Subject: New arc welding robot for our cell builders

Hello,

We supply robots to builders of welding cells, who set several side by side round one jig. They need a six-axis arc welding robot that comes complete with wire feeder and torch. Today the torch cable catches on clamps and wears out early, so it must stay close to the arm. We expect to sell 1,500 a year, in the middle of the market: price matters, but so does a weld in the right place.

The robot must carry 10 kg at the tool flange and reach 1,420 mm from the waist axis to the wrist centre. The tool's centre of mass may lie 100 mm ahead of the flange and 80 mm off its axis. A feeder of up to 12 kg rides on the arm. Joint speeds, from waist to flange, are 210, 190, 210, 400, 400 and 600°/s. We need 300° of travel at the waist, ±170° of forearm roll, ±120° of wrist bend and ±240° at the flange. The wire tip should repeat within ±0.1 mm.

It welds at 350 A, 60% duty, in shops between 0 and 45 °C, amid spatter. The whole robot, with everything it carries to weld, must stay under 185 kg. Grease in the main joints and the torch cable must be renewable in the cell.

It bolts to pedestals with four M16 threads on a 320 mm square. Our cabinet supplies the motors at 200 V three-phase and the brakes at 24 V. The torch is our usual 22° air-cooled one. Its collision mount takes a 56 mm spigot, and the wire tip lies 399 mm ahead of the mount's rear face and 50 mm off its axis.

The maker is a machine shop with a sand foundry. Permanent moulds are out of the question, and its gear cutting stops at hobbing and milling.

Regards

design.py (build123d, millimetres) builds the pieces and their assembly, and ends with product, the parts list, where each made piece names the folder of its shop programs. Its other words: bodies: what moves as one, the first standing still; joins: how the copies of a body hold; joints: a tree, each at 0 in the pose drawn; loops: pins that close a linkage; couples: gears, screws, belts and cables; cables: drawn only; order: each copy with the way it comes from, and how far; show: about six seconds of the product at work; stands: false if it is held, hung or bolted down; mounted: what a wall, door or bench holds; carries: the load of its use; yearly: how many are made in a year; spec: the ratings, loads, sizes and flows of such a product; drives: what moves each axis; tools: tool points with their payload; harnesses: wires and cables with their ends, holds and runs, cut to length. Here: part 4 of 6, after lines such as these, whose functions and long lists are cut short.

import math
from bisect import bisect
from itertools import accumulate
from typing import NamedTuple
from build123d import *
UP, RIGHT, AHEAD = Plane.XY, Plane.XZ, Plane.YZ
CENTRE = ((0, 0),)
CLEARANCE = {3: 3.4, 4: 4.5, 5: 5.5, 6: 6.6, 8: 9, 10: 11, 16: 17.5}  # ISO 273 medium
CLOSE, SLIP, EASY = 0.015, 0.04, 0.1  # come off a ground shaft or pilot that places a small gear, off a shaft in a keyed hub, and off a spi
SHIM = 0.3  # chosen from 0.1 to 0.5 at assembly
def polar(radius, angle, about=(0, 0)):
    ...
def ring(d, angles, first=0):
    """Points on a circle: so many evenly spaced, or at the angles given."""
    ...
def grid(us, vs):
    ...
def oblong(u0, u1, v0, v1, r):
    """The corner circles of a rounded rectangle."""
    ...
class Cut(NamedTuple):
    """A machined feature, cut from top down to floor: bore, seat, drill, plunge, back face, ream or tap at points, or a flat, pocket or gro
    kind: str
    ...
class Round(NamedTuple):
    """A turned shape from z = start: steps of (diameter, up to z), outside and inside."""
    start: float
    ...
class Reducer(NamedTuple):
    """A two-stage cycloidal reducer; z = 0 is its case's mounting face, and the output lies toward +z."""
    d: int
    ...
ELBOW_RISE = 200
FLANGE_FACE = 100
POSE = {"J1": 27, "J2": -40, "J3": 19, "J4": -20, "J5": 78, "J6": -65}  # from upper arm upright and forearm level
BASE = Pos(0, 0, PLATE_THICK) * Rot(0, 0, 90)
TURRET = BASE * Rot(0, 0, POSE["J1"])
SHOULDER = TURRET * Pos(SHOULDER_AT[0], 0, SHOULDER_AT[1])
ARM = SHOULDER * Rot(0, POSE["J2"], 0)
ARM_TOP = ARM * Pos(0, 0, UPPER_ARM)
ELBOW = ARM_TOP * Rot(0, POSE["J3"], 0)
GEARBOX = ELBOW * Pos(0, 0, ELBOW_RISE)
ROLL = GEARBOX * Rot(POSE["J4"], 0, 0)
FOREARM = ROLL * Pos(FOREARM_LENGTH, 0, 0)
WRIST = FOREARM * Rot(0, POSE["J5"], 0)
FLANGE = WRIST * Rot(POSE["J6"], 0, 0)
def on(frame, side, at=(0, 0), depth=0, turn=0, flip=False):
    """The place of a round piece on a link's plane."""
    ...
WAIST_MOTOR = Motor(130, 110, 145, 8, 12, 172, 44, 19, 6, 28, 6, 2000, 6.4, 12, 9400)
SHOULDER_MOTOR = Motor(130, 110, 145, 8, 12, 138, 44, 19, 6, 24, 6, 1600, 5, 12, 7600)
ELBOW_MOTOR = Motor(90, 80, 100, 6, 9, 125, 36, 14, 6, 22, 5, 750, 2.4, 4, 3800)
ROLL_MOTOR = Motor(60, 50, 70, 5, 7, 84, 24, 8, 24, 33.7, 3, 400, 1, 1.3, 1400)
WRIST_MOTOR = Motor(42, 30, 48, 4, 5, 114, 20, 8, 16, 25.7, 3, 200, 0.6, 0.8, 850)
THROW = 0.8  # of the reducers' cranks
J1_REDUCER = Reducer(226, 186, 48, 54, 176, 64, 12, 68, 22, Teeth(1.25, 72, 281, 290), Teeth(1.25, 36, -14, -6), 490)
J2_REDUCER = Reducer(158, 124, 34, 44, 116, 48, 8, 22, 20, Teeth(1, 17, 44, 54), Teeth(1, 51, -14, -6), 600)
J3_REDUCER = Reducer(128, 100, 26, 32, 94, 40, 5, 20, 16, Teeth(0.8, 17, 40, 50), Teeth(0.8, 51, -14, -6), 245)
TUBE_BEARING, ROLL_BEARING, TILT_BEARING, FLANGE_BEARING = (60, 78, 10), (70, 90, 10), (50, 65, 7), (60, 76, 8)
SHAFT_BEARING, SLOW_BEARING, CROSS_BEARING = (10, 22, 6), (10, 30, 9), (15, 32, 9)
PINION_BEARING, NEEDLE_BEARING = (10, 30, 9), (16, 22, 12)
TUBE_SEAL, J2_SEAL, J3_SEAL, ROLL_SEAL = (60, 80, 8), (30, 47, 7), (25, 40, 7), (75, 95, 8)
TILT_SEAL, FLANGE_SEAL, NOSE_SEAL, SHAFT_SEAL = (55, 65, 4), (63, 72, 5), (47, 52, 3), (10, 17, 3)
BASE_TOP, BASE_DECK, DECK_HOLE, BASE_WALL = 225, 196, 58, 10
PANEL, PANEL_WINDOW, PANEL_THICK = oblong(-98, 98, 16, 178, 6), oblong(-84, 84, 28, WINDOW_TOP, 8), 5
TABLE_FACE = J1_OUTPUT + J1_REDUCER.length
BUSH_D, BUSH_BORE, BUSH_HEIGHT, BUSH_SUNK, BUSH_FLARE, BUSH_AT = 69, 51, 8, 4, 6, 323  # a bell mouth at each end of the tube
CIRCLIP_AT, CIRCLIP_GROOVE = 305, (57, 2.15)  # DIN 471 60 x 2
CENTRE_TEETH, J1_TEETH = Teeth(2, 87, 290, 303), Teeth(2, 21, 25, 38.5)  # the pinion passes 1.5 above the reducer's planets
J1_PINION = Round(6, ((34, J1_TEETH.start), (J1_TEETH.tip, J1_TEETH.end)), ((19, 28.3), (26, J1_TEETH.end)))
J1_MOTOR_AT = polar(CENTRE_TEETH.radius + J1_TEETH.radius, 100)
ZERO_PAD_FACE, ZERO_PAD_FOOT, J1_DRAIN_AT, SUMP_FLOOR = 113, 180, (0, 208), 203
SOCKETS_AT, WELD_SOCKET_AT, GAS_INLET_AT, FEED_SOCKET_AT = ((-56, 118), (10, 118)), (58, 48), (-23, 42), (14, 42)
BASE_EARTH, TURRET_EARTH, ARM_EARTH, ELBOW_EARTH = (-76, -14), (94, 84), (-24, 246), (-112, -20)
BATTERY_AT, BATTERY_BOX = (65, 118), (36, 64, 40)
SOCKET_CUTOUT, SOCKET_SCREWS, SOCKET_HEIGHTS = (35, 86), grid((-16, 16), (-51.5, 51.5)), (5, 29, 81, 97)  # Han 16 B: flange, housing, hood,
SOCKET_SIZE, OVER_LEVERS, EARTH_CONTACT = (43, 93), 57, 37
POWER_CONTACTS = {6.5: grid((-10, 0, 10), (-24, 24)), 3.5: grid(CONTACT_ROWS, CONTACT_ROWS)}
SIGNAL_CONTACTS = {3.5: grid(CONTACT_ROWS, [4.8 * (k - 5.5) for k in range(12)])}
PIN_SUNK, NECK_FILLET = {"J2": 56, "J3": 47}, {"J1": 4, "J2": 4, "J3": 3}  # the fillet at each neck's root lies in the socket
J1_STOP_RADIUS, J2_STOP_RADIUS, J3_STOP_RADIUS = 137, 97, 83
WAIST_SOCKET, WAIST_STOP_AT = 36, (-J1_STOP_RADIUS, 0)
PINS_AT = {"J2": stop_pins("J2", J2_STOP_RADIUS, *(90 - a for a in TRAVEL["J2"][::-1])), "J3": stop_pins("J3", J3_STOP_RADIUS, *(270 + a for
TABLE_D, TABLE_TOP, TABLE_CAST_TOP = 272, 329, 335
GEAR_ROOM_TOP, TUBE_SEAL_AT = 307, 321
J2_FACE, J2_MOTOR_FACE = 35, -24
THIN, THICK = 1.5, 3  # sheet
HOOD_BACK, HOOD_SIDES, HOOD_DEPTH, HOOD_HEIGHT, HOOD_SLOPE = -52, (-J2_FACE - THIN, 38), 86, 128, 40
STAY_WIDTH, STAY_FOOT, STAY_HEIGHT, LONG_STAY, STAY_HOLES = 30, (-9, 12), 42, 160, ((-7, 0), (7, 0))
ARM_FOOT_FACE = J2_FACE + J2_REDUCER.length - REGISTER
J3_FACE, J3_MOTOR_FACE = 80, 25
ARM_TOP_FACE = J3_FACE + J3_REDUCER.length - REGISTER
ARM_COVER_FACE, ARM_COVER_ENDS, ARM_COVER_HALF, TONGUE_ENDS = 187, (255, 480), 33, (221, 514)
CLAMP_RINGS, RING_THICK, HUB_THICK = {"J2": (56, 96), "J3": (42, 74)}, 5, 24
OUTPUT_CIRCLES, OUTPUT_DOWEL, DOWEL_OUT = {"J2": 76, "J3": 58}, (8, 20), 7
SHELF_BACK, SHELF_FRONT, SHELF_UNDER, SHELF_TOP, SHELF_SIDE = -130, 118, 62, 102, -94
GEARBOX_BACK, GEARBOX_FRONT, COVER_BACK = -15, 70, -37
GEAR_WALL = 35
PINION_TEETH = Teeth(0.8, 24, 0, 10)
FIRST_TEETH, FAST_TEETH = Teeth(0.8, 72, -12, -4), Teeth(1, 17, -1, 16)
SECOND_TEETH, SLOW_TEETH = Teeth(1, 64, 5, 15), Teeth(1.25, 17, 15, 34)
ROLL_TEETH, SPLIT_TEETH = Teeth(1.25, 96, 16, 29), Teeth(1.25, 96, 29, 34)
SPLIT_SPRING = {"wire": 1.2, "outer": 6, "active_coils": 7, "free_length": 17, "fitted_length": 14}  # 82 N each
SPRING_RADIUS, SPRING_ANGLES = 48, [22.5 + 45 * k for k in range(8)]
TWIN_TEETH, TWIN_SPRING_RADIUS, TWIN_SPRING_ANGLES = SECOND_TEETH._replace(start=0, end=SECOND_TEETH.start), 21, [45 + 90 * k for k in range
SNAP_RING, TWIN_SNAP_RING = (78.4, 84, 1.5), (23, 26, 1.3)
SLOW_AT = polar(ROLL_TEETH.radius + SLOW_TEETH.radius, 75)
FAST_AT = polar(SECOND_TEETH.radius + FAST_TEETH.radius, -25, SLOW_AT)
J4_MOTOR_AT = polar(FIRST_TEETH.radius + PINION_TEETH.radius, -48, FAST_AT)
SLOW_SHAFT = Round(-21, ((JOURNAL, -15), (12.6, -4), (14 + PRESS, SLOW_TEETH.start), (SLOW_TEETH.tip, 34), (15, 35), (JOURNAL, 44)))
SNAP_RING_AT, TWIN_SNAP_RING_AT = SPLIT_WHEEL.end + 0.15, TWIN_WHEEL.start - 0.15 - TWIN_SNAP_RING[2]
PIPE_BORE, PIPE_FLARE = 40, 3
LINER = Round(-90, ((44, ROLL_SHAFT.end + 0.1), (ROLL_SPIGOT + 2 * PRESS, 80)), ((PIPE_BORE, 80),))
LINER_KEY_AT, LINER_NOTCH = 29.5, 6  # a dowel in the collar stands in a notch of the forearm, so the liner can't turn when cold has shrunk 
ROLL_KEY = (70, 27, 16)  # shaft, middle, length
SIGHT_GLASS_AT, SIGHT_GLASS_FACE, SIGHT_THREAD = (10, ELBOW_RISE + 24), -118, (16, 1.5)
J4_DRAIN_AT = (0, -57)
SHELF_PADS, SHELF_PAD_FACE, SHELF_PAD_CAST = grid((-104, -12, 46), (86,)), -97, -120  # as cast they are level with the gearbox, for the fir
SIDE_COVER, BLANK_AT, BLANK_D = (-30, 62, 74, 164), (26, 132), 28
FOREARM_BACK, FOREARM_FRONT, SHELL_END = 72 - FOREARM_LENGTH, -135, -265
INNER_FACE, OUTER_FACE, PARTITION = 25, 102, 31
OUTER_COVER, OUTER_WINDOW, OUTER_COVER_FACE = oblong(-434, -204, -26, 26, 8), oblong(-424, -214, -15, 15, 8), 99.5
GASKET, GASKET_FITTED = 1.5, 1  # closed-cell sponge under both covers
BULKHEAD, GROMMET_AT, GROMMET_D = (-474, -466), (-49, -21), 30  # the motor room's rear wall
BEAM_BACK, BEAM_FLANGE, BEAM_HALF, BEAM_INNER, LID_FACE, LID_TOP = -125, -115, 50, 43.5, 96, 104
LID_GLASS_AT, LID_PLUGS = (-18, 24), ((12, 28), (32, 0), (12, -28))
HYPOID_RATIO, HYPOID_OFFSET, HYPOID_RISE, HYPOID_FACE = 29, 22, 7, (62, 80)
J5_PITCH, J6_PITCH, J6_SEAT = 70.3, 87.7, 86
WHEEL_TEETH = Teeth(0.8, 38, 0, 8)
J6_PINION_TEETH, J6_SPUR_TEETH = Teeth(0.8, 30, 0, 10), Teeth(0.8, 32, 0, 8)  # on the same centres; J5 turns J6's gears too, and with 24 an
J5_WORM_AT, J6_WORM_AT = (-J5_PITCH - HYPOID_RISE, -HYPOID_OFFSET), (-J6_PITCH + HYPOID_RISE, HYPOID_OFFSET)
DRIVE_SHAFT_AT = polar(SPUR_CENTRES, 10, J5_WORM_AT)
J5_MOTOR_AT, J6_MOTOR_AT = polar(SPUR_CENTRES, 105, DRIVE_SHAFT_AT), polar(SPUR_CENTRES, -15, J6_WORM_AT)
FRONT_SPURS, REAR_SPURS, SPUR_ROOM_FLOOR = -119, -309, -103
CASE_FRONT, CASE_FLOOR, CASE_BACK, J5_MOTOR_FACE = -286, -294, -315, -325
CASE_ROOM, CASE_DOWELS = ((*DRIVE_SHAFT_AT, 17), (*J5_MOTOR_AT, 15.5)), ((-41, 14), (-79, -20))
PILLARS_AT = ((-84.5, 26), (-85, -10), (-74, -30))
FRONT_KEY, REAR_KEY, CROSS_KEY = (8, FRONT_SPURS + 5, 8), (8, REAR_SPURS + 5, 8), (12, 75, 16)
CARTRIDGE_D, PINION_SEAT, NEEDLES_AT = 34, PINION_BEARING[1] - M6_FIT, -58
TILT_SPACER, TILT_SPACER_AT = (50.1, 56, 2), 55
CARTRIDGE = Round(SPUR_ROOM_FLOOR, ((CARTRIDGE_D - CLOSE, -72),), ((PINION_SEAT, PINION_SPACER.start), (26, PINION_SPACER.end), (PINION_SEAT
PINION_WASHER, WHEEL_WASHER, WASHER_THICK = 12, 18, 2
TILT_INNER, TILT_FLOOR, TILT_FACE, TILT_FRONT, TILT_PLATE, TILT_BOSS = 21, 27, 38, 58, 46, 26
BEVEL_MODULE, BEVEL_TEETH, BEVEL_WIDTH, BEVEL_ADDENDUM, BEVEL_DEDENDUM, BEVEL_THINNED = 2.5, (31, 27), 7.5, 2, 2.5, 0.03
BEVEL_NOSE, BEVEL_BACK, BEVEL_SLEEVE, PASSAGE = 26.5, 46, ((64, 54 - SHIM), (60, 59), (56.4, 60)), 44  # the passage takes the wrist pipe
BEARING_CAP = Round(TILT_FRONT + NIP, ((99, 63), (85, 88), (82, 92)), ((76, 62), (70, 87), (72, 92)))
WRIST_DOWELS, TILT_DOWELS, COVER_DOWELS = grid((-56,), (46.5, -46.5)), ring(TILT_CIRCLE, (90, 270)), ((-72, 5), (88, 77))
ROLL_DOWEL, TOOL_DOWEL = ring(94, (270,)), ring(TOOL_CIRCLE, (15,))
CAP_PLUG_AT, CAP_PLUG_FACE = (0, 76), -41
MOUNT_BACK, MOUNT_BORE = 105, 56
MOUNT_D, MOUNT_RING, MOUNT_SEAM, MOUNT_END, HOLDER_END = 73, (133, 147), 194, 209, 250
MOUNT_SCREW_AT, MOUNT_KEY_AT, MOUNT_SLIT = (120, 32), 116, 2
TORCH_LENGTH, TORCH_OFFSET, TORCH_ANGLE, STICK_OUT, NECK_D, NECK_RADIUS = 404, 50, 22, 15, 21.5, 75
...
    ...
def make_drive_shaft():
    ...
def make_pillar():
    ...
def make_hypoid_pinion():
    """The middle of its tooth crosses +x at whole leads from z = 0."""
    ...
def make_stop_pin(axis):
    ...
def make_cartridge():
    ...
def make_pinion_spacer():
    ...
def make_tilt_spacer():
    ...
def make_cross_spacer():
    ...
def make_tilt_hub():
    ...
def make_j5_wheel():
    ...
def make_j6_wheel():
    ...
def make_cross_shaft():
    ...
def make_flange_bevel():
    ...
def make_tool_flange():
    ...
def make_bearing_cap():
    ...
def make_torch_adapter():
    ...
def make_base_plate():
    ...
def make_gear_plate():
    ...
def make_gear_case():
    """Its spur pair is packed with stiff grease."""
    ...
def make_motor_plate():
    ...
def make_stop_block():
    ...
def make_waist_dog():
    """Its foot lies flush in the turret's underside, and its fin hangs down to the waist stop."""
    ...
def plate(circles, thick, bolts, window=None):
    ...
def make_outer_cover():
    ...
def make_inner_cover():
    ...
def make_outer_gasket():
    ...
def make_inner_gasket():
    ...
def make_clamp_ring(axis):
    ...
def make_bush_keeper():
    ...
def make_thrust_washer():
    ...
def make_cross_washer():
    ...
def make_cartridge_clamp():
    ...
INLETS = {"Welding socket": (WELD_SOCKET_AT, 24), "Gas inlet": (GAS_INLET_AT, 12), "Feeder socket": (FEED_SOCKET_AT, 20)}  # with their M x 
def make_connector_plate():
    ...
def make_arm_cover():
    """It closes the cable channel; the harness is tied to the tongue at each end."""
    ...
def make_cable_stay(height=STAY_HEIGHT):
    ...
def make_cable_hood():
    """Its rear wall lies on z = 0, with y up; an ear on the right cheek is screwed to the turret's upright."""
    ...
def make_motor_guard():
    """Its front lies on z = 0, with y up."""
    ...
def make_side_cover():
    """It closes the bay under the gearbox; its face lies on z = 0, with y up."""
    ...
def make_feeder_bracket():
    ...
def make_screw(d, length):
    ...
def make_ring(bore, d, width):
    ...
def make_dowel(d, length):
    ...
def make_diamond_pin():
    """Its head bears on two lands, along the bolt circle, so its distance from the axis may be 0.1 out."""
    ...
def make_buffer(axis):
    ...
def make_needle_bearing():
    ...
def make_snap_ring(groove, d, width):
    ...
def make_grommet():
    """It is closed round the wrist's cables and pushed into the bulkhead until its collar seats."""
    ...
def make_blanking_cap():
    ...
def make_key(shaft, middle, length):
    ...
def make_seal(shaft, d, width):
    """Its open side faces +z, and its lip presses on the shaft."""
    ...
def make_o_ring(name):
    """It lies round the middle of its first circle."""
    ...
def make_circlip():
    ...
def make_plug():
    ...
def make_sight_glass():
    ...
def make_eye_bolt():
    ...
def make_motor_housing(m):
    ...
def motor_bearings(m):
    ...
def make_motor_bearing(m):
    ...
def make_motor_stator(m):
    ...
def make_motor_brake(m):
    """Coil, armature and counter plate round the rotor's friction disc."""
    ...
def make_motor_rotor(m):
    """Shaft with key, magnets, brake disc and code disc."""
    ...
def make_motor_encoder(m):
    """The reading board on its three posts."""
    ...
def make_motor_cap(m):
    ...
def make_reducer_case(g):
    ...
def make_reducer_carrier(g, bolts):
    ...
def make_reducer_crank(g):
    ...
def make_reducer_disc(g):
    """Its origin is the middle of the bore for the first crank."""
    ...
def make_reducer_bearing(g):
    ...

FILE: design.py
# ================================================================ bought: sockets, feeder and torch
def make_panel_socket(contacts):
    """With its two locking levers shut."""
    u, v = (size / 2 for size in SOCKET_SIZE)
    with BuildPart() as socket:
        for k in 1, -1:
            prism(AHEAD, outline(((k * 20, 16, 7), (k * (v - 4), 46, 6), (k * 22, 36, 5))[::k]), -OVER_LEVERS / 2, OVER_LEVERS / 2)
        prism(UP, outline(oblong(-u, u, -v, v, 0)), *SOCKET_HEIGHTS[1:3], Mode.SUBTRACT)
        prism(UP, outline(oblong(-u, u, -v - 10, v + 10, 4)), 0, SOCKET_HEIGHTS[0])
        prism(UP, outline(oblong(-u, u, -v, v, 5)), *SOCKET_HEIGHTS[:2])
        prism(UP, outline(oblong(-17, 17, -42, 42, 2)), -PANEL_THICK, 0)
        discs(UP, SOCKET_SCREWS, CLEARANCE[4], 0, SOCKET_HEIGHTS[0], Mode.SUBTRACT)
        for d, points in contacts.items():
            discs(UP, points, d, -PANEL_THICK, -2, Mode.SUBTRACT)
    return socket.part


def make_plug_hood():
    """Its cable leaves straight back, clear of the sockets under it."""
    u, v = (size / 2 for size in SOCKET_SIZE)
    with BuildPart() as hood:
        prism(UP, outline(oblong(-u, u, -v, v, 8)), *SOCKET_HEIGHTS[1:3])
        fillet(hood.edges().group_by(Axis.Z)[-1], 6)
        prism(UP, polygon(ring(30, 6)), *SOCKET_HEIGHTS[2:])
    return hood.part


def make_inlet(d):
    """A bulkhead socket with an M x 1 thread."""
    with BuildPart() as inlet:
        turn(*profile(Round(-8, ((d, 0), (d + 2, 22)))))
        prism(UP, polygon(ring(1.2 * d + 6, 6)), 0, 6)
        discs(UP, CENTRE, 0.55 * d, 6, 22, Mode.SUBTRACT)
    return inlet.part


def make_welding_plug():
    return turned(WELD_PLUG)


def make_swivel_stem():
    return turned(SWIVEL_STEM, [Cut("drill", UP, CENTRE, 5, SWIVEL_STEM.end, SWIVEL_STEM.start)])


def make_swivel_head():
    with BuildPart() as head:
        turn(*profile(SWIVEL_HEAD))
        discs(AHEAD, ((0, SWIVEL_KEY_AT),), SWIVEL_KEY_D, 10, PIPE_BORE / 2 + 1.3)
        discs(UP, CENTRE, SWIVEL_STEM.outside[-1][0] + SLIP, SWIVEL_HEAD.start, SWIVEL_STEM.end + 0.05, Mode.SUBTRACT)
        discs(UP, CENTRE, 5, SWIVEL_HEAD.start, SWIVEL_HEAD.end, Mode.SUBTRACT)
    return head.part


def make_battery_box():
    width, height, depth = BATTERY_BOX
    with BuildPart() as box:
        prism(UP, outline(oblong(-width / 2, width / 2, -45, 45, 5)), 0, 5)
        prism(UP, outline(oblong(-width / 2, width / 2, -height / 2, height / 2, 5)), 5, depth)
        fillet(box.edges().group_by(Axis.Z)[-1], 3)
        discs(UP, BOLTS["battery"].clear().about(-BATTERY_AT[0], -BATTERY_AT[1]).at, CLEARANCE[4], 0, 5, Mode.SUBTRACT)
    return box.part


def make_feeder_frame():
    """One insulating moulding with threaded inserts: rear panel, gear wall, foot and terminal block, in which a copper strap leads to the feed plate."""
    back = FEEDER_BACK + FEEDER_WALL
    with BuildPart() as frame:
        prism(AHEAD, outline(FEEDER_SECTION, FEEDER_WALL + 0.3), back, back + 10)
        discs(AHEAD, FEEDER_KNOBS, 30, back - 12, back)
        wall = ((FEED_MOTOR_AT[0] - 14, FEEDER_FLOOR + 32, 16), (FEEDER_FRONT - 4, FEEDER_FLOOR + 20, 4), (FEEDER_FRONT - 4, LEDGE_TOP - 4, 4), (FEED_PLATE_BACK, LEDGE_TOP - 30, 30), (FEED_MOTOR_AT[0] - 2, FEED_MOTOR_AT[1], 40))
        prism(RIGHT, outline(wall), -FEED_PLATE[1], -FRAME_WALL)
        prism(RIGHT, outline(oblong(FEED_PLATE_BACK, FEEDER_FRONT - 4, FEED_PLATE_ENDS[1], LEDGE_TOP, 0)), -LEDGE_FACE, -FEED_PLATE[1])
        prism(UP, outline(oblong(back + 12, -148, 44, 96, 6)), BOLTS["feeder"].joint, FEEDER_FLOOR + 20)
        prism(AHEAD, outline(oblong(76, 120, FEEDER_FLOOR + 12, FEEDER_FLOOR + 36, 3)), back + 10, back + 30)
        prism(RIGHT, outline(oblong(FEED_PLATE_BACK + 4, FEEDER_FRONT - 10, FEEDER_FLOOR - 12, FEEDER_FLOOR + 20, 8)), TERMINAL_FACE, TERMINAL_FACE - 30)
        discs(RIGHT, (TERMINALS["control"],), 17, TERMINAL_FACE, TERMINAL_FACE + 8)
        discs(RIGHT, (TERMINALS["weld"],), 38, TERMINAL_FACE, 0, Mode.SUBTRACT)
        machine(FEEDER_FRAME_CUTS)
    return frame.part


FEEDER_FRAME_CUTS = [*(BOLTS[name].tapped()._replace(blind=False) for name in ("feeder", "feed plate", "feeder cover", "feeder motor", "roll guard")),
                     *(Cut("tap", RIGHT, (TERMINALS[line],), d, TERMINAL_FACE, TERMINAL_FACE - 10, fine=1) for line, d in (("weld", INLETS["Welding socket"][1]), ("gas", 12)))]
FEED_PLATE_CUTS = [BOLTS["feed plate"].clear(), Cut("tap", AHEAD, ((0, ELBOW_RISE),), 12, FEED_PLATE_BACK, FEED_PLATE_BACK + 10, fine=1),
                   Cut("tap", AHEAD, ((0, ELBOW_RISE),), TORCH_PLUG_THREAD[0], FEEDER_FRONT, FEEDER_FRONT - 11, fine=TORCH_PLUG_THREAD[1]),
                   *(Cut("drill", AHEAD, ((0, ELBOW_RISE),), 2, x, x + 12) for x in (FEED_PLATE_BACK, FEEDER_FRONT - 12))]


def make_feeder_motor():
    with BuildPart() as gear_motor:
        discs(RIGHT, (FEED_MOTOR_AT,), 80, -FRAME_WALL, -160)
        prism(RIGHT, outline([(*at, 7) for at in BOLTS["feeder motor"].at]), -FRAME_WALL, -FRAME_WALL - FEED_FLANGE)
        machine([BOLTS["feeder motor"].clear()])
    return gear_motor.part


def make_roll_guard():
    """A clear hood over the rolls and the live feed plate; only the insulating knobs and couplings come through. Its two ears lie on the frame's ledge."""
    low, high = FEED_PLATE_ENDS
    with BuildPart() as guard:
        prism(RIGHT, outline(oblong(FEED_PLATE_BACK, FEEDER_FRONT, low, high, 4), -GUARD_WALL), -FEED_PLATE[1], 18 + GUARD_WALL)
        fillet(guard.edges().group_by(Axis.Y)[0], GUARD_WALL)
        prism(RIGHT, outline(oblong(FEED_PLATE_BACK, FEEDER_FRONT, low, high, 4)), -FEED_PLATE[1], 18, Mode.SUBTRACT)
        prism(RIGHT, outline(oblong(FEED_PLATE_BACK, FEEDER_FRONT, high - 4, LEDGE_TOP, 0)), -FEED_PLATE[1], -LEDGE_FACE, Mode.SUBTRACT)
        prism(RIGHT, [Pos(x - 7, high) * tab(14, LEDGE_TOP - high, 3) for x, _ in BOLTS["roll guard"].at], -LEDGE_FACE, GUARD_WALL - LEDGE_FACE)
        prism(UP, [outline(((x, 0, 10.5), (x, 30, 10.5))) for x in FEED_ROLLS], high, high + GUARD_WALL, Mode.SUBTRACT)
        for x, d in (FEED_PLATE_BACK - GUARD_WALL, 24), (FEEDER_FRONT, 31):
            discs(AHEAD, ((0, ELBOW_RISE),), d, x, x + GUARD_WALL, Mode.SUBTRACT)
        machine([BOLTS["roll guard"].clear()])
    return guard.part


def make_feed_plate():
    """With its four rolls, two wire guides and two pressure arms with the studs for their knobs."""
    with BuildPart() as head:
        prism(RIGHT, outline(oblong(FEED_PLATE_BACK, FEEDER_FRONT, *FEED_PLATE_ENDS, 4)), -FEED_PLATE[0], -FEED_PLATE[1])
        rolls = grid(FEED_ROLLS, (ELBOW_RISE - FEED_ROLL_D / 2 - 0.6, ELBOW_RISE + FEED_ROLL_D / 2 + 0.6))
        discs(RIGHT, rolls, FEED_ROLL_D, -FEED_PLATE[0], 6)
        discs(RIGHT, rolls, 16, 6, 16)
        prism(RIGHT, [outline(oblong(x, x + 12, ELBOW_RISE - 14, ELBOW_RISE + 14, 1)) for x in (FEED_PLATE_BACK, FEEDER_FRONT - 12)], -FEED_PLATE[0], 14)
        prism(RIGHT, [outline(oblong(x - 14, x + 14, KNOB.start - 10, KNOB.start, 3)) for x in FEED_ROLLS], -FEED_PLATE[0], 12)
        discs(UP, grid(FEED_ROLLS, (0,)), KNOB_THREAD.d, KNOB.start, KNOB_THREAD.floor - 2)
        machine(FEED_PLATE_CUTS)
    return head.part


def make_pressure_knob():
    with BuildPart() as knob:
        turn(*profile(KNOB))
        discs(UP, ring(22, 8), 4, KNOB.end - 16, KNOB.end, Mode.SUBTRACT)
        machine([KNOB_THREAD])
    return knob.part


def make_feeder_cover():
    """Its nose also shields the J4 motor."""
    door = Plane(ELBOW.inverse() * FEEDER_DOOR)
    with BuildPart() as cover:
        prism(AHEAD, outline(FEEDER_SECTION), FEEDER_BACK, FEEDER_NOSE)
        fillet(cover.edges().group_by(Axis.X)[0], 6)
        prism(AHEAD, outline(FEEDER_SECTION, FEEDER_WALL), FEEDER_BACK + FEEDER_WALL, FEEDER_NOSE, Mode.SUBTRACT)
        prism(AHEAD, outline(FEEDER_PANEL), FEEDER_BACK, FEEDER_NOSE, Mode.SUBTRACT)
        prism(AHEAD, polygon([(0, 100), (170, 100), (170, 160), (96, 284), (0, 284)]), FEEDER_BACK + FEEDER_WALL + 10, FEEDER_NOSE, Mode.SUBTRACT)  # open below and toward the rolls
        prism(door, outline(oblong(-76, 76, -29, 29, 6)), 0, -FEEDER_WALL, Mode.SUBTRACT)
        side = FEEDER_SECTION[3][0] + FEEDER_SECTION[3][2]
        prism(RIGHT, [outline(((FEEDER_BACK + 26, z, 3), (FEEDER_NOSE - 22, z, 3))) for z in (184, 216)], -side, -side - 2)  # ribs
        discs(door, BOLTS["feeder window"].at, 3, 0, -FEEDER_WALL, Mode.SUBTRACT)
        machine([BOLTS["feeder cover"].clear()])
    return cover.part


def make_feeder_window():
    return plate(FEEDER_WINDOW, 2, BOLTS["feeder window"])


def make_earth_stud():
    """The lug lies between its collar and its nut."""
    with BuildPart() as stud:
        discs(UP, CENTRE, 6, -9, 14)
        for ends in (0, 5), (6.5, 11.5):
            prism(UP, polygon(ring(11.5, 6)), *ends)
    return stud.part


def make_feeder_fitting():
    with BuildPart() as fitting:
        turn(*profile(Round(-8, ((12, 0), (16, 14)))))
        prism(UP, polygon(ring(22, 6)), 0, 7)
        discs(UP, CENTRE, 5, -8, 14, Mode.SUBTRACT)
    return fitting.part


MOUNT_SCREW = BOLTS["mount"]._replace(side=AHEAD, at=(MOUNT_SCREW_AT[::-1],), seat=-BOLTS["mount"].seat, joint=MOUNT_SLIT / 2)
MOUNT_CUTS = [MOUNT_SCREW.sunk(-MOUNT_D / 2), MOUNT_SCREW.clear(), MOUNT_SCREW.tapped(MOUNT_D / 3)]


def make_torch_mount():
    """Its rear band is slit, and a screw draws it tight on the adapter; a slot opposite takes the adapter's pin."""
    with BuildPart() as mount:
        steps = ((MOUNT_D, MOUNT_RING[0]), (MOUNT_D - 4, MOUNT_RING[1]), (MOUNT_D, MOUNT_SEAM), (MOUNT_D - 1, MOUNT_SEAM + 0.6), (MOUNT_D, MOUNT_END - 2))
        turn(*profile(Round(MOUNT_BACK, steps, ((63, MOUNT_BACK + 4), (MOUNT_BORE, MOUNT_END - 2)))))
        prism(UP, outline(oblong(-MOUNT_SLIT / 2, MOUNT_SLIT / 2, 0, MOUNT_D, 0)), MOUNT_BACK, MOUNT_RING[0], Mode.SUBTRACT)
        prism(UP, outline(oblong(-MOUNT_D, MOUNT_D, 0, MOUNT_D, 0)), MOUNT_RING[0] - 1.5, MOUNT_RING[0], Mode.SUBTRACT)
        prism(UP, outline(oblong(-2, 2, -33, 0, 0)), MOUNT_BACK, MOUNT_KEY_AT + 3, Mode.SUBTRACT)
        prism(RIGHT, Pos(0, MOUNT_RING[1] + 6) * polygon(ring(4.6, 6)), 3 - MOUNT_D / 2, -MOUNT_D / 2, Mode.SUBTRACT)  # the socket of a set screw
        machine(MOUNT_CUTS)
    return mount.part


def make_torch_insulator():
    return turned(Round(TORCH_SOCKET - 6, ((MOUNT_BORE, MOUNT_END - 2), (MOUNT_D - 1, MOUNT_END)), ((50, MOUNT_END),)))


def make_torch_nose():
    with BuildPart() as nose:
        turn([(31, HOLDER_END - 10), (31, HOLDER_END), (25, HOLDER_END + 5)], [(22.5, HOLDER_END - 10), (22.5, HOLDER_END + 5)])
    return nose.part


def make_torch_holder():
    """With the collision switches and the cable's socket."""
    with BuildPart() as holder:
        turn([(25, TORCH_SOCKET), (25, MOUNT_END), (31, MOUNT_END), (31, HOLDER_END - 10), (22.5, HOLDER_END - 10), (22.5, HOLDER_END + 13), (16, HOLDER_END + 13), (16, HOLDER_END + 28)])
        discs(UP, CENTRE, TORCH_PLUG_THREAD[0], TORCH_SOCKET, TORCH_SOCKET + 11, Mode.SUBTRACT)
        prism(AHEAD, outline(oblong(-10, 16, MOUNT_END + 2, MOUNT_END + 19, 3)), 25, 32, Mode.SUBTRACT)
        discs(AHEAD, grid((-3, 9), (MOUNT_END + 10,)), 8, 25, 29)
        prism(AHEAD, [Pos(u, MOUNT_END + 10) * polygon(ring(4.6, 6)) for u in (-3, 9)], 26.5, 29, Mode.SUBTRACT)
        discs(UP, ring(47, 16), 4, HOLDER_END + 6, HOLDER_END + 13, Mode.SUBTRACT)  # grip flutes
        add(Pos(0, 0, HOLDER_END - 13) * make_ring(61, 63, 0.6), mode=Mode.SUBTRACT)  # seam
    return holder.part


TORCH_KNEE = FLANGE_FACE + TORCH_LENGTH - TORCH_OFFSET / math.tan(math.radians(TORCH_ANGLE))
WIRE_TIP = Pos(0, -TORCH_OFFSET, FLANGE_FACE + TORCH_LENGTH) * Rot(TORCH_ANGLE, 0, 0)  # its z counts from the wire's tip
NECK_END = -66


def make_torch_neck():
    nut, lead = HOLDER_END + 13, NECK_RADIUS * math.tan(math.radians(TORCH_ANGLE / 2))
    with BuildPart() as neck:
        turn([(20, nut), (20, nut + 17), (19.3, nut + 17.5), (19.3, nut + 40), (16, nut + 42), (15, nut + 47), (11.5, nut + 52)], [(16, nut), (16, nut + 16), (0, nut + 16), (0, nut + 52)])
        with BuildLine(Plane.YZ):
            straight = Line((0, nut + 50), (0, TORCH_KNEE - lead))
            arc = JernArc(straight @ 1, (0, 1), NECK_RADIUS, TORCH_ANGLE)
            PolarLine(arc @ 1, 12, 90 + TORCH_ANGLE)
        with BuildSketch(UP.offset(nut + 50)):
            Circle(NECK_D / 2)
        sweep()
        head = [(0, -112), (11.5, -112), (15, -106), (15, -86), (14, -85), (14, -80), (11, -80), (11, NECK_END), (5, NECK_END), (5, NECK_END - 10), (0, NECK_END - 10)]
        add(WIRE_TIP * Solid.revolve(Plane.XZ * polygon(head), 360, Axis.Z))
    return neck.part


def make_gas_nozzle():
    with BuildPart() as nozzle:
        turn([(15, -80), (15, -62), (14.5, -61.5), (15, -61), (15, -56), (13.5, -53), (13.5, -42), (10, -STICK_OUT)], [(11, -80), (11, -44), (8, -STICK_OUT)])
    return nozzle.part


def make_gas_diffuser():
    return turned(Round(NECK_END - 8, ((10, NECK_END), (15, -44)), ((3, -54), (6, -44))), [Cut("drill", AHEAD, ((0, -59),), 2.5, 8, -8)])


def make_contact_tip():
    return turned(Round(-52, ((6, -44), (8, -STICK_OUT - 1)), ((1.4, -STICK_OUT - 1),)))


# ================================================================ how far each gear stands turned
def mesh(at, count, turned_by, mate_at, mate_count):
    """The angle of the gear that meshes with this one."""
    line = math.degrees(math.atan2(mate_at[1] - at[1], mate_at[0] - at[0]))
    return line + 180 + 180 / mate_count + (line - turned_by) * count / mate_count


class Cycloid(NamedTuple):
    """A reducer in its place, with its carrier turned by angle."""
    g: Reducer
    case: Location
    angle: float
    case_body: str
    carrier_body: str

    @property
    def carrier(self):
        return self.case * Rot(0, 0, self.angle)

    @property
    def cranks(self):
        return [self.carrier * Pos(*p) * Rot(0, 0, -self.g.pins * self.angle) for p in ring(2 * self.g.cranks, 2)]

    @property
    def discs(self):
        return [self.carrier * Rot(0, 0, 180 * k) * Pos(*polar(THROW, -self.g.pins * self.angle, (self.g.cranks, 0)), self.g.layers[k]) for k in (0, 1)]

    @property
    def bearings(self):
        return [self.case * Pos(0, 0, z) for z in (-2, self.g.layers[2])]

    @property
    def seal(self):
        return self.case * Pos(0, 0, self.g.case) * Rot(180, 0, 0)

    @property
    def sun(self):
        return self.angle + mesh((self.g.cranks, 0), self.g.planet.count, -self.g.pins * self.angle, (0, 0), self.g.sun.count)


J1_UNIT = Cycloid(J1_REDUCER, on(TURRET, UP, depth=TABLE_FACE, flip=True), POSE["J1"], "turret", "base")
J2_UNIT = Cycloid(J2_REDUCER, on(SHOULDER, RIGHT, depth=J2_FACE), -POSE["J2"], "turret", "upper arm")
J3_UNIT = Cycloid(J3_REDUCER, on(ELBOW, RIGHT, depth=J3_FACE), POSE["J3"], "elbow", "upper arm")
UNITS = {"J1": J1_UNIT, "J2": J2_UNIT, "J3": J3_UNIT}

SLOW_TURN = mesh((0, 0), ROLL_TEETH.count, POSE["J4"], SLOW_AT, SLOW_TEETH.count)
FAST_TURN = mesh(SLOW_AT, SECOND_TEETH.count, SLOW_TURN, FAST_AT, FAST_TEETH.count)
CROSS_TURN = POSE["J5"] + POSE["J6"] * BEVEL_TEETH[1] / BEVEL_TEETH[0]
J5_WORM_TURN, J6_WORM_TURN = HYPOID_RATIO * POSE["J5"], 180 - HYPOID_RATIO * CROSS_TURN
SHAFT_TURN = mesh(J5_WORM_AT, WHEEL_TEETH.count, J5_WORM_TURN, DRIVE_SHAFT_AT, PINION_TEETH.count)

CENTRE_GEAR = on(TURRET, UP, turn=-J1_UNIT.sun)
SLOW, FAST = on(GEARBOX, AHEAD, SLOW_AT, turn=SLOW_TURN), on(GEARBOX, AHEAD, FAST_AT, turn=FAST_TURN)
J5_WORM, J6_WORM = on(FOREARM, AHEAD, J5_WORM_AT, turn=J5_WORM_TURN), on(FOREARM, AHEAD, J6_WORM_AT, turn=J6_WORM_TURN)
SHAFT, CROSS = on(FOREARM, AHEAD, DRIVE_SHAFT_AT, turn=SHAFT_TURN), on(FOREARM, RIGHT, turn=-CROSS_TURN)
SPRING_PLACES = [on(wheel * Rot(0, 0, angle), RIGHT, (radius, face), -SPLIT_SPRING["fitted_length"] / 2) for wheel, radius, angles, face in (
    (on(ROLL, AHEAD), SPRING_RADIUS, SPRING_ANGLES, ROLL_TEETH.end), (SLOW, TWIN_SPRING_RADIUS, TWIN_SPRING_ANGLES, TWIN_TEETH.end)) for angle in angles]

ROTORS = {
    "J1": on(TURRET, UP, J1_MOTOR_AT, TABLE_TOP, mesh((0, 0), CENTRE_TEETH.count, -J1_UNIT.sun, J1_MOTOR_AT, J1_TEETH.count), True),
    "J2": on(SHOULDER, RIGHT, depth=J2_MOTOR_FACE, turn=J2_UNIT.sun),
    "J3": on(ELBOW, RIGHT, depth=J3_MOTOR_FACE, turn=J3_UNIT.sun),
    "J4": on(GEARBOX, AHEAD, J4_MOTOR_AT, COVER_BACK, mesh(FAST_AT, FIRST_TEETH.count, FAST_TURN, J4_MOTOR_AT, PINION_TEETH.count)),
    "J5": on(FOREARM, AHEAD, J5_MOTOR_AT, J5_MOTOR_FACE, mesh(DRIVE_SHAFT_AT, WHEEL_TEETH.count, SHAFT_TURN, J5_MOTOR_AT, PINION_TEETH.count)),
    "J6": on(FOREARM, AHEAD, J6_MOTOR_AT, FOREARM_FRONT, mesh(J6_WORM_AT, J6_SPUR_TEETH.count, J6_WORM_TURN, J6_MOTOR_AT, J6_PINION_TEETH.count)),
}

# Each kind of bearing: its name, its size, and for each copy the place, the copy round it and the copy in it. Angular-contact pairs stand back to back.
BEARINGS = {
    "Centre bearing": ("ball bearing 6812 C4", TUBE_BEARING, [(on(BASE, UP, depth=z), "Centre gear-1", "Cable tube-1") for z in (281, 295)]),
    "J4 bearing": ("angular-contact ball bearing 71814 AC", ROLL_BEARING, [
        (on(GEARBOX, AHEAD, depth=38), "Elbow housing-1", "J4 shaft-1"), (on(GEARBOX, AHEAD, depth=-28), "Gearbox cover-1", "J4 shaft-1")]),
    "Slow bearing": ("ball bearing 6200", SLOW_BEARING, [(SLOW * Pos(0, 0, GEAR_WALL), "Elbow housing-1", "J4 slow shaft-1")]),
    "Shaft bearing": ("ball bearing 6900-2RS C3", SHAFT_BEARING, [
        (FAST * Pos(0, 0, GEAR_WALL), "Elbow housing-1", "J4 fast shaft-1"),
        *((place * Pos(0, 0, SLOW_SHAFT.start), "Gearbox cover-1", shaft) for place, shaft in ((SLOW, "J4 slow shaft-1"), (FAST, "J4 fast shaft-1"))),
        (SHAFT * Pos(0, 0, FOREARM_FRONT), "Gear plate-1", "Drive shaft-1"), (SHAFT * Pos(0, 0, CASE_FRONT - 6), "Gear case-1", "Drive shaft-1")]),
    "Pinion bearing": ("angular-contact ball bearing 7200 B", PINION_BEARING, [  # C 7 kN; with the needle bearing, over 20000 h at the rated torque and a quarter of full speed
        (place * Pos(0, 0, x), f"Cartridge-{n}", f"Hypoid pinion-{n}") for n, place in ((1, J5_WORM), (2, J6_WORM)) for x in (CARTRIDGE.end - PINION_BEARING[2], CARTRIDGE.start)]),
    "J5 bearing": ("angular-contact ball bearing 71810 AC", TILT_BEARING, [(on(FOREARM, RIGHT, depth=s), "Wrist beam-1", "J5 hub-1") for s in (48, 57)]),
    "Cross bearing": ("angular-contact ball bearing 7002 AC", CROSS_BEARING, [(on(FOREARM, RIGHT, depth=s), "J5 hub-1", "Cross shaft-1") for s in (38, 51)]),
    "J6 bearing": ("crossed roller bearing", FLANGE_BEARING, [(on(WRIST, AHEAD, depth=54), "Tilting housing-1", "Flange bevel-1")]),
}
# The hub shim makes the J5 wheel clamp its bearings on their spacer, and each of the others sets the place of one hypoid or bevel gear: bore, outside, places
SHIMS = {
    "Pinion shim": (10, 16, [place * Pos(0, 0, CARTRIDGE.end) for place in (J5_WORM, J6_WORM)]),
    "Flange shim": (60, 63, [on(FLANGE, AHEAD, depth=x) for x in (54 - SHIM, 62)]),  # the two always add up to 0.6
    "Hub shim": (50, 55, [on(WRIST, RIGHT, depth=48 - SHIM)]), "J5 mesh shim": (61, 64.8, [on(FOREARM, RIGHT, depth=57 - SHIM)]),
    "Bevel shim": (15, 21, [CROSS * Pos(0, 0, TILT_FACE - SHIM)]), "J6 mesh shim": (12, 20, [CROSS * Pos(0, 0, 60)]),
}
O_RING_SIZES = {}  # the joints that take each size
for joint, o_ring in O_RINGS.items():
    O_RING_SIZES.setdefault(f"{outline(o_ring.circles).outer_wire().length / math.pi:.0f}x{o_ring.cord}", []).append(joint)
MOTOR_SIZES = {"Waist motor": WAIST_MOTOR, "Shoulder motor": SHOULDER_MOTOR, "Elbow motor": ELBOW_MOTOR, "Roll motor": ROLL_MOTOR, "Wrist motor": WRIST_MOTOR}
TORCH = on(FLANGE, AHEAD)
EARTH_STUDS = {"base": on(BASE, UP, BASE_EARTH, BASE_DECK, flip=True), "turret": on(TURRET, UP, TURRET_EARTH, TABLE_TOP, -100),
               "elbow": on(ELBOW, UP, ELBOW_EARTH, SHELF_TOP, 50), "arm": on(ARM, RIGHT, ARM_EARTH, ARM_COVER_FACE, 90)}
FITTINGS = [on(GEARBOX, AHEAD, depth=FEED_PLATE_BACK, flip=True), on(ELBOW, RIGHT, TERMINALS["gas"], TERMINAL_FACE)]
WELD_TERMINAL = on(ELBOW, RIGHT, TERMINALS["weld"], TERMINAL_FACE)
SWIVELS, SWIVEL_HEADS = ([on(rear, AHEAD, depth=FEEDER_FRONT), on(front, AHEAD, depth=TORCH_SOCKET, flip=True)] for rear, front in ((GEARBOX, FLANGE), (ROLL, WRIST)))
STOP_PINS = {axis: [on(frame, RIGHT, at, face - PIN_SUNK[axis]) for at in PINS_AT[axis]] for axis, frame, face in (("J2", SHOULDER, J2_FACE), ("J3", ELBOW, J3_FACE))}
SHORT_DOWELS = [  # each with the copy that it is pressed into
    *((on(GEARBOX, AHEAD, at, GEARBOX_BACK - 5), "Elbow housing-1") for at in COVER_DOWELS), *((on(WRIST, RIGHT, at, TILT_FACE - 5.5), "J5 hub-1") for at in TILT_DOWELS),
    *((on(FOREARM, AHEAD, at, CASE_BACK - 5), "Gear case-1") for at in CASE_DOWELS), (on(FOREARM, AHEAD, *ROLL_DOWEL, FOREARM_BACK - 5), "J4 shaft-1"),
    (on(FLANGE, AHEAD, *TOOL_DOWEL, FLANGE_FACE - 5), "Torch adapter-1"), (on(TORCH, RIGHT, (0, MOUNT_KEY_AT), PASSAGE / 2 + 0.5), "Torch adapter-1"),
    (on(ROLL, AHEAD, (LINER_KEY_AT, 0), LINER.outside[0][1]), "J4 liner-1")]
OUTPUTS = {axis: BOLTS[f"{axis} output"] for axis in CLAMP_RINGS}


def bearing_places(name):
    return [place for place, _, _ in BEARINGS[name][2]]


def o_rings(size):
    seals = [O_RINGS[name] for name in O_RING_SIZES[size]]
    return copies(make_o_ring(O_RING_SIZES[size][0]), [on(s.frame, s.side, s.circles[0][:2], (s.face + s.floor) / 2) for s in seals])


def shims(name):
    bore, d, places = SHIMS[name]
    return copies(make_ring(bore, d, SHIM), places)


def under_heads(thick, *fastenings):
    return [head * Pos(0, 0, -thick) for name in fastenings for head in heads(BOLTS[name])]


def motor_places(size, heights=(0,)):
    return [place * Pos(0, 0, z) for m, _, place in MOTORS.values() if m is size for z in heights]


def rotor_places(size):
    return [ROTORS[axis] for axis, (m, _, _) in MOTORS.items() if m is size]


def heads(bolts):
    return [on(bolts.frame, bolts.side, p, bolts.seat, flip=bolts.out < 0) for p in bolts.at]


def copies(piece, places):
    return [place * piece for place in places]


def screws(d, length):
    return copies(make_screw(d, length), [place for bolts in BOLTS.values() if (bolts.d, bolts.length) == (d, length) for place in heads(bolts)])


def on_panel(at):
    return on(BASE, AHEAD, at, PANEL_OUT, 180, True)


if __name__ == "__main__":
    assembly = Compound(children=[
        BASE * make_base_plate(),  # Base plate-1
        BASE * make_base(),  # Base-1
        *copies(make_ring(17, 30, 3), under_heads(3, "anchors")),  # Anchor washer
        on(BASE, AHEAD, depth=PANEL_OUT) * make_connector_plate(),  # Connector plate-1
        on_panel(SOCKETS_AT[0]) * make_panel_socket(POWER_CONTACTS),  # Panel socket-1
        on_panel(SOCKETS_AT[1]) * make_panel_socket(SIGNAL_CONTACTS),  # Encoder socket-1
        on_panel(SOCKETS_AT[0]) * make_plug_hood(),  # Plug hood-1
        on_panel(SOCKETS_AT[1]) * make_plug_hood(),  # Encoder hood-1
        *copies(make_inlet(INLETS["Welding socket"][1]), [on_panel(WELD_SOCKET_AT), WELD_TERMINAL]),  # Welding socket
        WELD_TERMINAL * make_welding_plug(),  # Welding plug-1
        on_panel(GAS_INLET_AT) * make_inlet(INLETS["Gas inlet"][1]),  # Gas inlet-1
        on_panel(FEED_SOCKET_AT) * make_inlet(INLETS["Feeder socket"][1]),  # Feeder socket-1
        on_panel(BATTERY_AT) * make_battery_box(),  # Battery box-1
        *copies(make_earth_stud(), EARTH_STUDS.values()),  # Earth stud
        on(BASE, UP, WAIST_STOP_AT) * make_stop_pin("J1"),  # Waist stop-1
        BASE * make_cable_tube(),  # Cable tube-1
        *copies(make_cable_bush(), [on(BASE, UP, depth=BASE_DECK + BUSH_SUNK, flip=True), on(TURRET, UP, depth=BUSH_AT)]),  # Cable bush
        on(BASE, UP, depth=BOLTS["keeper"].seat) * make_bush_keeper(),  # Bush keeper-1
        CENTRE_GEAR * make_centre_gear(),  # Centre gear-1
        CENTRE_GEAR * make_centre_wheel(),  # Centre wheel-1
        on(BASE, UP, depth=CIRCLIP_AT) * make_circlip(),  # Circlip-1
        TURRET * make_turret(),  # Turret-1
        on(TURRET, UP, depth=TUBE_SEAL_AT, flip=True) * make_seal(*TUBE_SEAL),  # Tube seal-1
        on(SHOULDER, RIGHT, depth=J2_MOTOR_FACE + 10) * make_seal(*J2_SEAL),  # J2 input seal-1
        ROTORS["J1"] * make_j1_pinion(),  # J1 pinion-1
        ROTORS["J1"] * Pos(0, 0, J1_PINION.inside[0][1]) * make_ring(6.4, 25, 2),  # Pinion washer-1
        ROTORS["J2"] * make_j2_pinion(),  # J2 pinion-1
        on(TURRET, AHEAD, (HOOD_SIDES[0] + 2 * THIN, TABLE_TOP + 2 * THIN), HOOD_BACK) * make_cable_hood(),  # Cable hood-1
        on(TURRET, UP, EYE_AT, TURRET_CROWN, 70) * make_eye_bolt(),  # Eye bolt-1
        *copies(make_cable_stay(), [place for link, place in STAYS.values() if link != "base"]),  # Cable stay
        STAYS["base stay"][1] * make_cable_stay(LONG_STAY),  # Base stay-1
        BOLTS["waist dog"].frame * make_waist_dog(),  # Waist dog-1
        *copies(make_stop_pin("J2"), STOP_PINS["J2"]),  # Stop pin
        *copies(make_buffer("J2"), STOP_PINS["J2"]),  # Buffer
        *copies(make_stop_pin("J3"), STOP_PINS["J3"]),  # Elbow stop
        *copies(make_buffer("J3"), STOP_PINS["J3"]),  # Elbow buffer
        ARM * make_upper_arm(),  # Upper arm-1
        on(ARM, RIGHT, depth=ARM_FOOT_FACE + HUB_THICK) * make_clamp_ring("J2"),  # J2 clamp ring-1
        on(ARM_TOP, RIGHT, depth=ARM_TOP_FACE + HUB_THICK) * make_clamp_ring("J3"),  # J3 clamp ring-1
        *copies(make_diamond_pin(), [on(b.frame, RIGHT, at, b.joint - DOWEL_OUT) for axis, b in OUTPUTS.items() for at in ring(OUTPUT_CIRCLES[axis], 2)]),  # Output dowel
        on(ARM, RIGHT, depth=ARM_COVER_FACE) * make_arm_cover(),  # Arm cover-1
        *copies(make_stop_block(), [on(ARM, RIGHT, (0, J2_STOP_RADIUS), ARM_FOOT_FACE, flip=True), on(ARM_TOP, RIGHT, (0, -J3_STOP_RADIUS), ARM_TOP_FACE, flip=True)]),  # Stop block
        ELBOW * make_elbow_housing(),  # Elbow housing-1
        on(ELBOW, RIGHT, depth=J3_MOTOR_FACE + 10) * make_seal(*J3_SEAL),  # J3 input seal-1
        ROTORS["J3"] * make_j3_pinion(),  # J3 pinion-1
        on(ELBOW, AHEAD, depth=SHELF_FRONT) * make_motor_guard(),  # Motor guard-1
        on(ELBOW, RIGHT, depth=SHELF_PAD_FACE - THIN) * make_side_cover(),  # Side cover-1
        on(ELBOW, RIGHT, BLANK_AT, SHELF_PAD_FACE - THIN) * make_blanking_cap(),  # Blanking cap-1
        GEARBOX * make_gearbox_cover(),  # Gearbox cover-1
        FAST * make_fast_shaft(),  # J4 fast shaft-1
        FAST * make_first_wheel(),  # J4 first wheel-1
        SLOW * make_slow_shaft(),  # J4 slow shaft-1
        SLOW * make_second_wheel(),  # J4 second wheel-1
        SLOW * make_twin_wheel(),  # J4 second split wheel-1
        on(ROLL, AHEAD) * make_roll_wheel(),  # J4 output wheel-1
        on(ROLL, AHEAD) * make_split_wheel(),  # J4 split wheel-1
        *copies(make_split_spring(), SPRING_PLACES),  # J4 spring
        on(ROLL, AHEAD, depth=SNAP_RING_AT, turn=90) * make_snap_ring(*SNAP_RING),  # Snap ring-1
        on(SLOW, UP, depth=TWIN_SNAP_RING_AT) * make_snap_ring(*TWIN_SNAP_RING),  # Small snap ring-1
        on(ROLL, AHEAD) * make_roll_shaft(),  # J4 shaft-1
        on(ROLL, AHEAD) * make_roll_liner(),  # J4 liner-1
        on(ROLL, AHEAD) * make_key(*ROLL_KEY),  # J4 key-1
        on(ROLL, AHEAD) * make_roll_spacer(),  # J4 spacer-1
        on(ROLL, AHEAD) * make_roll_nut(),  # J4 nut-1
        *copies(make_seal(*ROLL_SEAL), [on(GEARBOX, AHEAD, depth=56, flip=True), on(GEARBOX, AHEAD, depth=COVER_BACK + 1)]),  # J4 seal
        FOREARM * make_forearm(),  # Forearm-1
        on(FOREARM, RIGHT, depth=OUTER_COVER_FACE) * make_outer_gasket(),  # Outer gasket-1
        on(FOREARM, RIGHT, depth=OUTER_COVER_FACE + GASKET_FITTED) * make_outer_cover(),  # Outer cover-1
        on(FOREARM, RIGHT, depth=INNER_FACE - GASKET) * make_inner_gasket(),  # Inner gasket-1
        on(FOREARM, RIGHT, depth=BOLTS["inner cover"].seat) * make_inner_cover(),  # Inner cover-1
        on(FOREARM, AHEAD, GROMMET_AT) * make_grommet(),  # Cable grommet-1
        FOREARM * make_gear_plate(),  # Gear plate-1
        *copies(make_pillar(), [on(FOREARM, AHEAD, at) for at in PILLARS_AT]),  # Pillar
        FOREARM * make_gear_case(),  # Gear case-1
        FOREARM * make_motor_plate(),  # Motor plate-1
        SHAFT * make_drive_shaft(),  # Drive shaft-1
        *copies(make_wrist_pinion(), [*(ROTORS[axis] * Pos(0, 0, MOTORS[axis][0].shoulder) for axis in ("J4", "J5")), SHAFT * Pos(0, 0, FRONT_SPURS)]),  # Wrist pinion
        *copies(make_wrist_wheel(), [J5_WORM * Pos(0, 0, FRONT_SPURS), SHAFT * Pos(0, 0, REAR_SPURS)]),  # Wrist wheel
        ROTORS["J6"] * Pos(0, 0, WRIST_MOTOR.shoulder) * make_j6_pinion(),  # J6 pinion-1
        J6_WORM * Pos(0, 0, FRONT_SPURS) * make_j6_spur_wheel(),  # J6 spur wheel-1
        *copies(make_key(*FRONT_KEY), [J5_WORM, J6_WORM, SHAFT * Pos(0, 0, REAR_SPURS - FRONT_SPURS), SHAFT]),  # Wrist key
        *copies(make_ring(3.2, 12, 0.8), under_heads(0.8, *END_SCREWS)),  # End washer
        *copies(make_thrust_washer(), under_heads(WASHER_THICK, "J5 worm", "J6 worm")),  # Thrust washer
        *copies(make_ring(5.2, 9, 1), under_heads(1, "J3 pinion", "pillar front")),  # Sealing ring M5
        *copies(make_ring(6.2, 10, 1), under_heads(1, "J2 pinion")),  # Sealing ring M6
        FOREARM * make_wrist_beam(),  # Wrist beam-1
        FOREARM * make_wrist_lid(),  # Wrist lid-1
        *copies(make_cartridge(), [J5_WORM, J6_WORM]),  # Cartridge
        *copies(make_hypoid_pinion(), [J5_WORM, J6_WORM]),  # Hypoid pinion
        *copies(make_pinion_spacer(), [J5_WORM, J6_WORM]),  # Pinion spacer
        *copies(make_needle_bearing(), [on(FOREARM, AHEAD, at, NEEDLES_AT) for at in WORMS_AT]),  # Needle bearing
        on(FOREARM, AHEAD, depth=BOLTS["cartridges"].seat) * make_cartridge_clamp(),  # Cartridge clamp-1
        on(WRIST, RIGHT) * make_tilt_hub(),  # J5 hub-1
        on(WRIST, RIGHT) * make_j5_wheel(),  # J5 hypoid wheel-1
        CROSS * make_cross_shaft(),  # Cross shaft-1
        CROSS * make_cross_spacer(),  # Cross spacer-1
        on(WRIST, RIGHT, depth=TILT_SPACER_AT) * make_tilt_spacer(),  # J5 spacer-1
        CROSS * make_key(*CROSS_KEY),  # Cross key-1
        CROSS * Rot(180, 0, 0) * make_j6_wheel(),  # J6 hypoid wheel-1
        CROSS * Pos(0, 0, J6_SEAT) * make_cross_washer(),  # Cross washer-1
        WRIST * make_tilt_housing(),  # Tilting housing-1
        on(WRIST, AHEAD) * make_bearing_cap(),  # Bearing cap-1
        on(FOREARM, AHEAD, DRIVE_SHAFT_AT, BEAM_BACK - SHAFT_SEAL[2]) * make_seal(*SHAFT_SEAL),  # Drive shaft seal-1
        on(FOREARM, RIGHT, depth=BEAM_INNER) * make_seal(*TILT_SEAL),  # J5 seal-1
        on(WRIST, AHEAD, depth=BEVEL_NOSE + 1) * make_seal(*NOSE_SEAL),  # J6 rear seal-1
        on(WRIST, AHEAD, depth=BEARING_CAP.end, flip=True) * make_seal(*FLANGE_SEAL),  # J6 front seal-1
        TORCH * make_flange_bevel(),  # Flange bevel-1
        TORCH * make_tool_flange(),  # Tool flange-1
        TORCH * make_torch_adapter(),  # Torch adapter-1
        TORCH * make_torch_mount(),  # Torch mount-1
        TORCH * Pos(0, 0, MOUNT_RING[0]) * make_ring(MOUNT_D - 4, MOUNT_D + 1, MOUNT_RING[1] - MOUNT_RING[0]),  # Torch lock ring-1
        TORCH * make_torch_holder(),  # Torch holder-1
        TORCH * make_torch_insulator(),  # Torch insulator-1
        TORCH * make_torch_nose(),  # Torch nose-1
        *copies(make_swivel_stem(), SWIVELS),  # Swivel stem
        *copies(make_swivel_head(), SWIVEL_HEADS),  # Swivel head
        on(WRIST, AHEAD) * make_wrist_pipe(),  # Wrist pipe-1
        TORCH * make_torch_neck(),  # Torch neck-1
        TORCH * WIRE_TIP * make_gas_diffuser(),  # Gas diffuser-1
        TORCH * WIRE_TIP * make_contact_tip(),  # Contact tip-1
        TORCH * WIRE_TIP * make_gas_nozzle(),  # Gas nozzle-1
        on(ELBOW, UP, depth=SHELF_TOP) * make_feeder_bracket(),  # Feeder bracket-1
        ELBOW * make_feeder_frame(),  # Feeder frame-1
        ELBOW * make_feed_plate(),  # Feed plate-1
        *copies(make_pressure_knob(), [on(ELBOW, UP, (x, 0)) for x in FEED_ROLLS]),  # Pressure knob
        ELBOW * make_feeder_motor(),  # Feeder motor-1
        ELBOW * make_roll_guard(),  # Roll guard-1
        ELBOW * make_feeder_cover(),  # Feeder cover-1
        FEEDER_DOOR * make_feeder_window(),  # Feeder window-1
        *copies(make_feeder_fitting(), FITTINGS),  # Feeder fitting
        *copies(make_sight_glass(), [on(ELBOW, RIGHT, SIGHT_GLASS_AT, SIGHT_GLASS_FACE, flip=True), on(FOREARM, RIGHT, LID_GLASS_AT, LID_TOP - 1)]),  # Sight glass
        *copies(make_plug(), [on(TURRET, UP, J1_PLUG_AT, TABLE_TOP), on(TURRET, UP, J2_PLUG_AT, TURRET_CROWN), on(ELBOW, UP, J3_PLUG_AT, J3_PLUG_FACE, flip=True),
                              on(ELBOW, UP, J4_PLUG_AT, J4_PLUG_FACE), on(FOREARM, RIGHT, LID_PLUGS[0], LID_TOP - 1), on(TURRET, RIGHT, J1_OUTLET_AT, J1_OUTLET_FACE, flip=True),
                              on(TURRET, UP, J2_OUTLET_AT, J2_OUTLET_FACE, flip=True), on(ELBOW, AHEAD, J3_OUTLET_AT, J3_OUTLET_FACE, flip=True),
                              on(GEARBOX, AHEAD, J4_DRAIN_AT, COVER_BACK, flip=True), on(on(WRIST, AHEAD), RIGHT, CAP_PLUG_AT, CAP_PLUG_FACE, flip=True),
                              on(BASE, AHEAD, J1_DRAIN_AT, ZERO_PAD_FACE), on(ARM, RIGHT, depth=ARM_FOOT_FACE + HUB_THICK), on(ARM_TOP, RIGHT, depth=ARM_TOP_FACE + HUB_THICK),
                              *(on(FOREARM, RIGHT, at, LID_TOP - 1) for at in LID_PLUGS[1:])]),  # Oil plug
        *copies(make_dowel(4, 10), [place for place, _ in SHORT_DOWELS]),  # Short dowel
        *copies(make_dowel(4, 20), [on(FOREARM, AHEAD, at, FOREARM_FRONT - 5) for at in WRIST_DOWELS]),  # Long dowel
        J1_UNIT.case * make_reducer_case(J1_REDUCER),  # J1 reducer case-1
        J1_UNIT.carrier * make_reducer_carrier(J1_REDUCER, BOLTS["J1 output"]),  # J1 reducer carrier-1
        *copies(make_reducer_crank(J1_REDUCER), J1_UNIT.cranks),  # J1 reducer crank
        *copies(make_reducer_disc(J1_REDUCER), J1_UNIT.discs),  # J1 reducer disc
        *copies(make_reducer_bearing(J1_REDUCER), J1_UNIT.bearings),  # J1 reducer bearing
        J1_UNIT.seal * make_seal(J1_REDUCER.output, J1_REDUCER.pin_circle, 4),  # J1 reducer seal-1
        J2_UNIT.case * make_reducer_case(J2_REDUCER),  # J2 reducer case-1
        J2_UNIT.carrier * make_reducer_carrier(J2_REDUCER, BOLTS["J2 output"]),  # J2 reducer carrier-1
        *copies(make_reducer_crank(J2_REDUCER), J2_UNIT.cranks),  # J2 reducer crank
        *copies(make_reducer_disc(J2_REDUCER), J2_UNIT.discs),  # J2 reducer disc
        *copies(make_reducer_bearing(J2_REDUCER), J2_UNIT.bearings),  # J2 reducer bearing

        J2_UNIT.seal * make_seal(J2_REDUCER.output, J2_REDUCER.pin_circle, 4),  # J2 reducer seal-1
        J3_UNIT.case * make_reducer_case(J3_REDUCER),  # J3 reducer case-1
        J3_UNIT.carrier * make_reducer_carrier(J3_REDUCER, BOLTS["J3 output"]),  # J3 reducer carrier-1
        *copies(make_reducer_crank(J3_REDUCER), J3_UNIT.cranks),  # J3 reducer crank
        *copies(make_reducer_disc(J3_REDUCER), J3_UNIT.discs),  # J3 reducer disc
        *copies(make_reducer_bearing(J3_REDUCER), J3_UNIT.bearings),  # J3 reducer bearing
        J3_UNIT.seal * make_seal(J3_REDUCER.output, J3_REDUCER.pin_circle, 4),  # J3 reducer seal-1
        *copies(make_motor_housing(WAIST_MOTOR), motor_places(WAIST_MOTOR)),  # Waist motor housing
        *copies(make_motor_stator(WAIST_MOTOR), motor_places(WAIST_MOTOR)),  # Waist motor stator
        *copies(make_motor_brake(WAIST_MOTOR), motor_places(WAIST_MOTOR)),  # Waist motor brake
        *copies(make_motor_encoder(WAIST_MOTOR), motor_places(WAIST_MOTOR)),  # Waist motor encoder
        *copies(make_motor_cap(WAIST_MOTOR), motor_places(WAIST_MOTOR)),  # Waist motor cap
        *copies(make_motor_bearing(WAIST_MOTOR), motor_places(WAIST_MOTOR, motor_bearings(WAIST_MOTOR))),  # Waist motor bearing
        *copies(make_motor_rotor(WAIST_MOTOR), rotor_places(WAIST_MOTOR)),  # Waist motor rotor
        *copies(make_motor_housing(SHOULDER_MOTOR), motor_places(SHOULDER_MOTOR)),  # Shoulder motor housing
        *copies(make_motor_stator(SHOULDER_MOTOR), motor_places(SHOULDER_MOTOR)),  # Shoulder motor stator
        *copies(make_motor_brake(SHOULDER_MOTOR), motor_places(SHOULDER_MOTOR)),  # Shoulder motor brake
        *copies(make_motor_encoder(SHOULDER_MOTOR), motor_places(SHOULDER_MOTOR)),  # Shoulder motor encoder
        *copies(make_motor_cap(SHOULDER_MOTOR), motor_places(SHOULDER_MOTOR)),  # Shoulder motor cap
        *copies(make_motor_bearing(SHOULDER_MOTOR), motor_places(SHOULDER_MOTOR, motor_bearings(SHOULDER_MOTOR))),  # Shoulder motor bearing
        *copies(make_motor_rotor(SHOULDER_MOTOR), rotor_places(SHOULDER_MOTOR)),  # Shoulder motor rotor
        *copies(make_motor_housing(ELBOW_MOTOR), motor_places(ELBOW_MOTOR)),  # Elbow motor housing
        *copies(make_motor_stator(ELBOW_MOTOR), motor_places(ELBOW_MOTOR)),  # Elbow motor stator
        *copies(make_motor_brake(ELBOW_MOTOR), motor_places(ELBOW_MOTOR)),  # Elbow motor brake
        *copies(make_motor_encoder(ELBOW_MOTOR), motor_places(ELBOW_MOTOR)),  # Elbow motor encoder
        *copies(make_motor_cap(ELBOW_MOTOR), motor_places(ELBOW_MOTOR)),  # Elbow motor cap
        *copies(make_motor_bearing(ELBOW_MOTOR), motor_places(ELBOW_MOTOR, motor_bearings(ELBOW_MOTOR))),  # Elbow motor bearing
        *copies(make_motor_rotor(ELBOW_MOTOR), rotor_places(ELBOW_MOTOR)),  # Elbow motor rotor
        *copies(make_motor_housing(ROLL_MOTOR), motor_places(ROLL_MOTOR)),  # Roll motor housing
        *copies(make_motor_stator(ROLL_MOTOR), motor_places(ROLL_MOTOR)),  # Roll motor stator
        *copies(make_motor_brake(ROLL_MOTOR), motor_places(ROLL_MOTOR)),  # Roll motor brake
